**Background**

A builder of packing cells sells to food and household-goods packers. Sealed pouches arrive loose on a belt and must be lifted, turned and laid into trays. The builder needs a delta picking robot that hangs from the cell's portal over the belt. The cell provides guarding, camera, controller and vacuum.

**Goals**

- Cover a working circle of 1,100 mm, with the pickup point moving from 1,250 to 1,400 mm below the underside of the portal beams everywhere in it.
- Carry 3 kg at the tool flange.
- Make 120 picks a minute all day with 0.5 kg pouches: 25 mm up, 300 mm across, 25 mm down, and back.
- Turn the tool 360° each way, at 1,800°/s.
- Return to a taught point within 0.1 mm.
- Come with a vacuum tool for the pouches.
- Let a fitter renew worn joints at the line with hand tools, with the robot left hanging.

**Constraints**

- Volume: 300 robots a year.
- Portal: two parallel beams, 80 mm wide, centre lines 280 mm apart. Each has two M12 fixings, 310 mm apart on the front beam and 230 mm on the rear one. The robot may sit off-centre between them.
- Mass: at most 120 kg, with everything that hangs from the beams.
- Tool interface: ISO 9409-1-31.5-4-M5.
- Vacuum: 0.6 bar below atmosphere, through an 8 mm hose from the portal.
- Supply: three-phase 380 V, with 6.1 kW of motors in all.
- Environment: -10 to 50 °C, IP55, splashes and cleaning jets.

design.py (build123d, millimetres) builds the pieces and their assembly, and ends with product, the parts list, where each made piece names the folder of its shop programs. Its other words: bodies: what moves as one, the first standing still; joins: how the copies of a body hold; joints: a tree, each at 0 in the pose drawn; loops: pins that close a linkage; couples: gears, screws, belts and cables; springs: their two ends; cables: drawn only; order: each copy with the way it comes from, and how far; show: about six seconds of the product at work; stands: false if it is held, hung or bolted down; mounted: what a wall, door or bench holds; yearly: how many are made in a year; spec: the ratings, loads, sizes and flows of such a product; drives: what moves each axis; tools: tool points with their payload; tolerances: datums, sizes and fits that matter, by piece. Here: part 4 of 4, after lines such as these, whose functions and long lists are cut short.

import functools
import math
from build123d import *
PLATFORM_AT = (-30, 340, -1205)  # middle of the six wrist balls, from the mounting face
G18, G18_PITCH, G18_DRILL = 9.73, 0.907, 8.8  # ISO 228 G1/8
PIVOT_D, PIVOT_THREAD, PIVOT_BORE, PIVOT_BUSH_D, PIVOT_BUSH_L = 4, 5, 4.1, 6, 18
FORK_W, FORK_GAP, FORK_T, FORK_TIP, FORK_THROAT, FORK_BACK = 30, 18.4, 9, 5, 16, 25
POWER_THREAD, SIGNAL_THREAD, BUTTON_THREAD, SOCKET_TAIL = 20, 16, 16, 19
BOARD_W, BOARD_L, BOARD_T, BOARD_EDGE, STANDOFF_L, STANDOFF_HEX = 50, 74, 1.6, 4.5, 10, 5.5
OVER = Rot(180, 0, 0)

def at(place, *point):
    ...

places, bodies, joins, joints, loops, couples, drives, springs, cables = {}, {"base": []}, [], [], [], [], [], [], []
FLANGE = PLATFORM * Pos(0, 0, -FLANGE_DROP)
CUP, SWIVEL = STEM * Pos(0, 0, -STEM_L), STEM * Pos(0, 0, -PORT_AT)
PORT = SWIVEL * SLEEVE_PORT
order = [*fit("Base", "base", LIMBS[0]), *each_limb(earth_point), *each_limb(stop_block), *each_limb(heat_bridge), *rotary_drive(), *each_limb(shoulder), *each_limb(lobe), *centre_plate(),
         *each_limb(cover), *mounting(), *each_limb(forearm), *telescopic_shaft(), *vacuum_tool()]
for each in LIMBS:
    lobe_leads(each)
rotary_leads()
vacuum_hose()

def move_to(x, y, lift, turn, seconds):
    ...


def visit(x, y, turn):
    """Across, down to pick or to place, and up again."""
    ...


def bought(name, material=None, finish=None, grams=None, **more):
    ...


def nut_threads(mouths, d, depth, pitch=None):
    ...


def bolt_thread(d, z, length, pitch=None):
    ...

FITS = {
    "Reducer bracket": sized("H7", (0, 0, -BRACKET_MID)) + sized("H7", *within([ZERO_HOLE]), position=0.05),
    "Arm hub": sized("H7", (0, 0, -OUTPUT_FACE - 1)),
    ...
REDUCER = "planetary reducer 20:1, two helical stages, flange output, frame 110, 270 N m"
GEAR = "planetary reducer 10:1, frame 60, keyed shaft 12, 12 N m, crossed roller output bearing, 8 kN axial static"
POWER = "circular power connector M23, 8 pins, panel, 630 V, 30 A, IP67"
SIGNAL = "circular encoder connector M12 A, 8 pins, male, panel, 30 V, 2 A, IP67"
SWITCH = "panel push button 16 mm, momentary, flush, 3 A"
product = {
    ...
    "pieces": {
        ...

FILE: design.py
        "Swivel circlip": bought("shaft circlip DIN 471 17 x 1, groove 16.2 x 1.1", "spring steel", "blackened spring steel", 0.85, flexible=True),
        "Hose fitting": bought("push-in pneumatic fitting G1/8, 8 mm tube, straight, 10 bar", "brass", "nickel", 16.3, threads=bolt_thread(G18, 0, -6, G18_PITCH)),
        "Hose tie": bought("nylon hose tie, 4.8 wide, black", "pa66", "black plastic", 1, flexible=True),
        "Power socket": bought(POWER, "brass", "nickel", 55, threads=bolt_thread(POWER_THREAD, 0, -15, 1.5)),
        "Power socket nut": bought("lock nut M20 x 1.5", "brass", "nickel", 5, threads=nut_threads([Pos()], POWER_THREAD, 3, 1.5)),
        "Encoder socket": bought(SIGNAL, "brass", "nickel", 21, threads=bolt_thread(SIGNAL_THREAD, 0, -15, 1.5)),
        "Encoder socket nut": bought("lock nut M16 x 1.5", "brass", "nickel", 3, threads=nut_threads([Pos()], SIGNAL_THREAD, 3, 1.5)),
        "Brake release switch": bought(SWITCH, "stainless steel 304", "stainless steel", 13.7, threads=bolt_thread(BUTTON_THREAD, 0, -15, 1)),
        "Brake release button": bought(SWITCH, "stainless steel 304", "stainless steel", 2.3),
        "Switch nut": bought("lock nut M16 x 1", "brass", "nickel", 2.4, threads=nut_threads([Pos()], BUTTON_THREAD, 3, 1)),
        "Earth terminal": bought("ring terminal M4, 2.5 mm2", "copper", "tin", 1),
        "Standoff": bought("hexagon standoff M3 x 10, female-female, 5.5 across flats, brass", "brass", "brass", 1.76, threads=nut_threads([OVER, Pos(0, 0, STANDOFF_L)], 3, STANDOFF_L / 2)),
        "Standoff washer": bought("NYLON M3"),  # seals the hole
        "Cover washer": bought("NYLON M4"),
        "Earth washer": bought("DIN137 M4"),
        "Mounting washer": bought("ISO7089 M12"),
        "Mounting screw": bought("ISO4762 M12x30"),
        "Bracket screw": bought("ISO4762 M8x40"),
        "Stop block screw": bought("ISO4762 M8x40"),
        "Bridge screw": bought("ISO4762 M8x40"),
        "Motor screw": bought("ISO4762 M8x25"),
        "Clamp screw": bought(REDUCER, "steel", "blackened steel", 6, threads=bolt_thread(6, 0, -20)),
        "Rotary clamp screw": bought(GEAR, "steel", "blackened steel", 1, threads=bolt_thread(3, 0, -10)),
        "Hub screw": bought("ISO4762 M6x20"),
        "Reducer screw": bought("ISO4762 M5x20"),
        "Rotary reducer screw": bought("ISO4762 M5x35", finish="stainless steel"),
        "Housing screw": bought("ISO4762 M4x30"),
        "Rotary motor screw": bought("ISO4762 M4x12"),
        "Plate screw": bought("ISO4762 M4x12"),
        "Tool screw": bought("ISO7380 M5x16", finish="stainless steel"),
        "Floor screw": bought("ISO7380 M4x16", finish="stainless steel"),
        "Cover screw": bought("ISO7380 M4x10", finish="white paint"),
        "Lid screw": bought("ISO7380 M4x10", finish="stainless steel"),
        "Retainer screw": bought("ISO7380 M4x10", finish="stainless steel"),
        "Earth screw": bought("ISO7380 M4x10", finish="stainless steel"),
        "Clip screw": bought("ISO7380 M4x6", finish="stainless steel"),
        "Hub cap screw": bought("ISO7380 M3x8", finish="stainless steel"),
        "Standoff screw": bought("ISO7380 M3x8", finish="stainless steel"),
        "Board screw": bought("ISO7380 M3x6", finish="stainless steel"),
        "Yoke set screw": bought("ISO4026 M5x16"),
        "Yoke end washer": bought("shaft end washer 16 x 3, countersunk for M4", "stainless steel", "stainless steel", 4.1),
        "Yoke end screw": bought("ISO10642 M4x12"),
        "Bracket dowel": bought("ISO2338 8x24"),
        "Hub dowel": bought("ISO2338 6x14"),
        "Tool dowel": bought("ISO2338 5x12"),
        "Lock pin": bought("ISO2338 6x60"),
        "Rod pin": bought("ISO2338 3x22"),
        "Pivot screw": bought("shoulder screw 4 x 30, M3", "stainless steel", "stainless steel", 4.1, threads=bolt_thread(3, -FORK_W, -PIVOT_THREAD)),
        "Pivot nut": bought("ISO10511 M3", finish="stainless steel"),
        "Earth nut": bought("ISO4032 M4", finish="stainless steel"),
    },
    "bodies": bodies,
    "joins": joins,
    "joints": joints,
    "loops": loops,
    "couples": couples,
    "springs": springs,
    "drives": drives,
    "tools": [{"on": "Tool flange-1", "at": FLANGE.position, "payload_kg": 3}],
    "cables": cables,
    "order": order,
    "show": [move_to(*PLATFORM_AT[:2], 160, 0, 0.4), *visit(0, -380, -90), *visit(-380, 60, 60), *visit(380, -60, -45), move_to(*PLATFORM_AT[:2], 160, 0, 0.8), move_to(*PLATFORM_AT[:2], 0, 0, 0.4)],
    "tolerances": {piece: {"general": "ISO 2768-mK", "features": features} for piece, features in FITS.items()},
    "stands": False,
    "mounted": ["Mounting plate-1"],
    "spec": {
        "grams": 103500,
        "volts": 380,  # the cabinet's supply; the robot takes 400, 230, 24 and 5 V from it
        "watts": 6100, "ip": 55, "celsius": [-10, 50],
        "mates": [["Tool flange-1", "PCD 31.5"]],
        "flows": [{"of": "air", "bar": 0.6, "in": at(CUP, 0, 0, -12), "out": at(PORT, 0, 0, 17), "bore": 5}],  # 0.6 bar under the atmosphere
    },
}
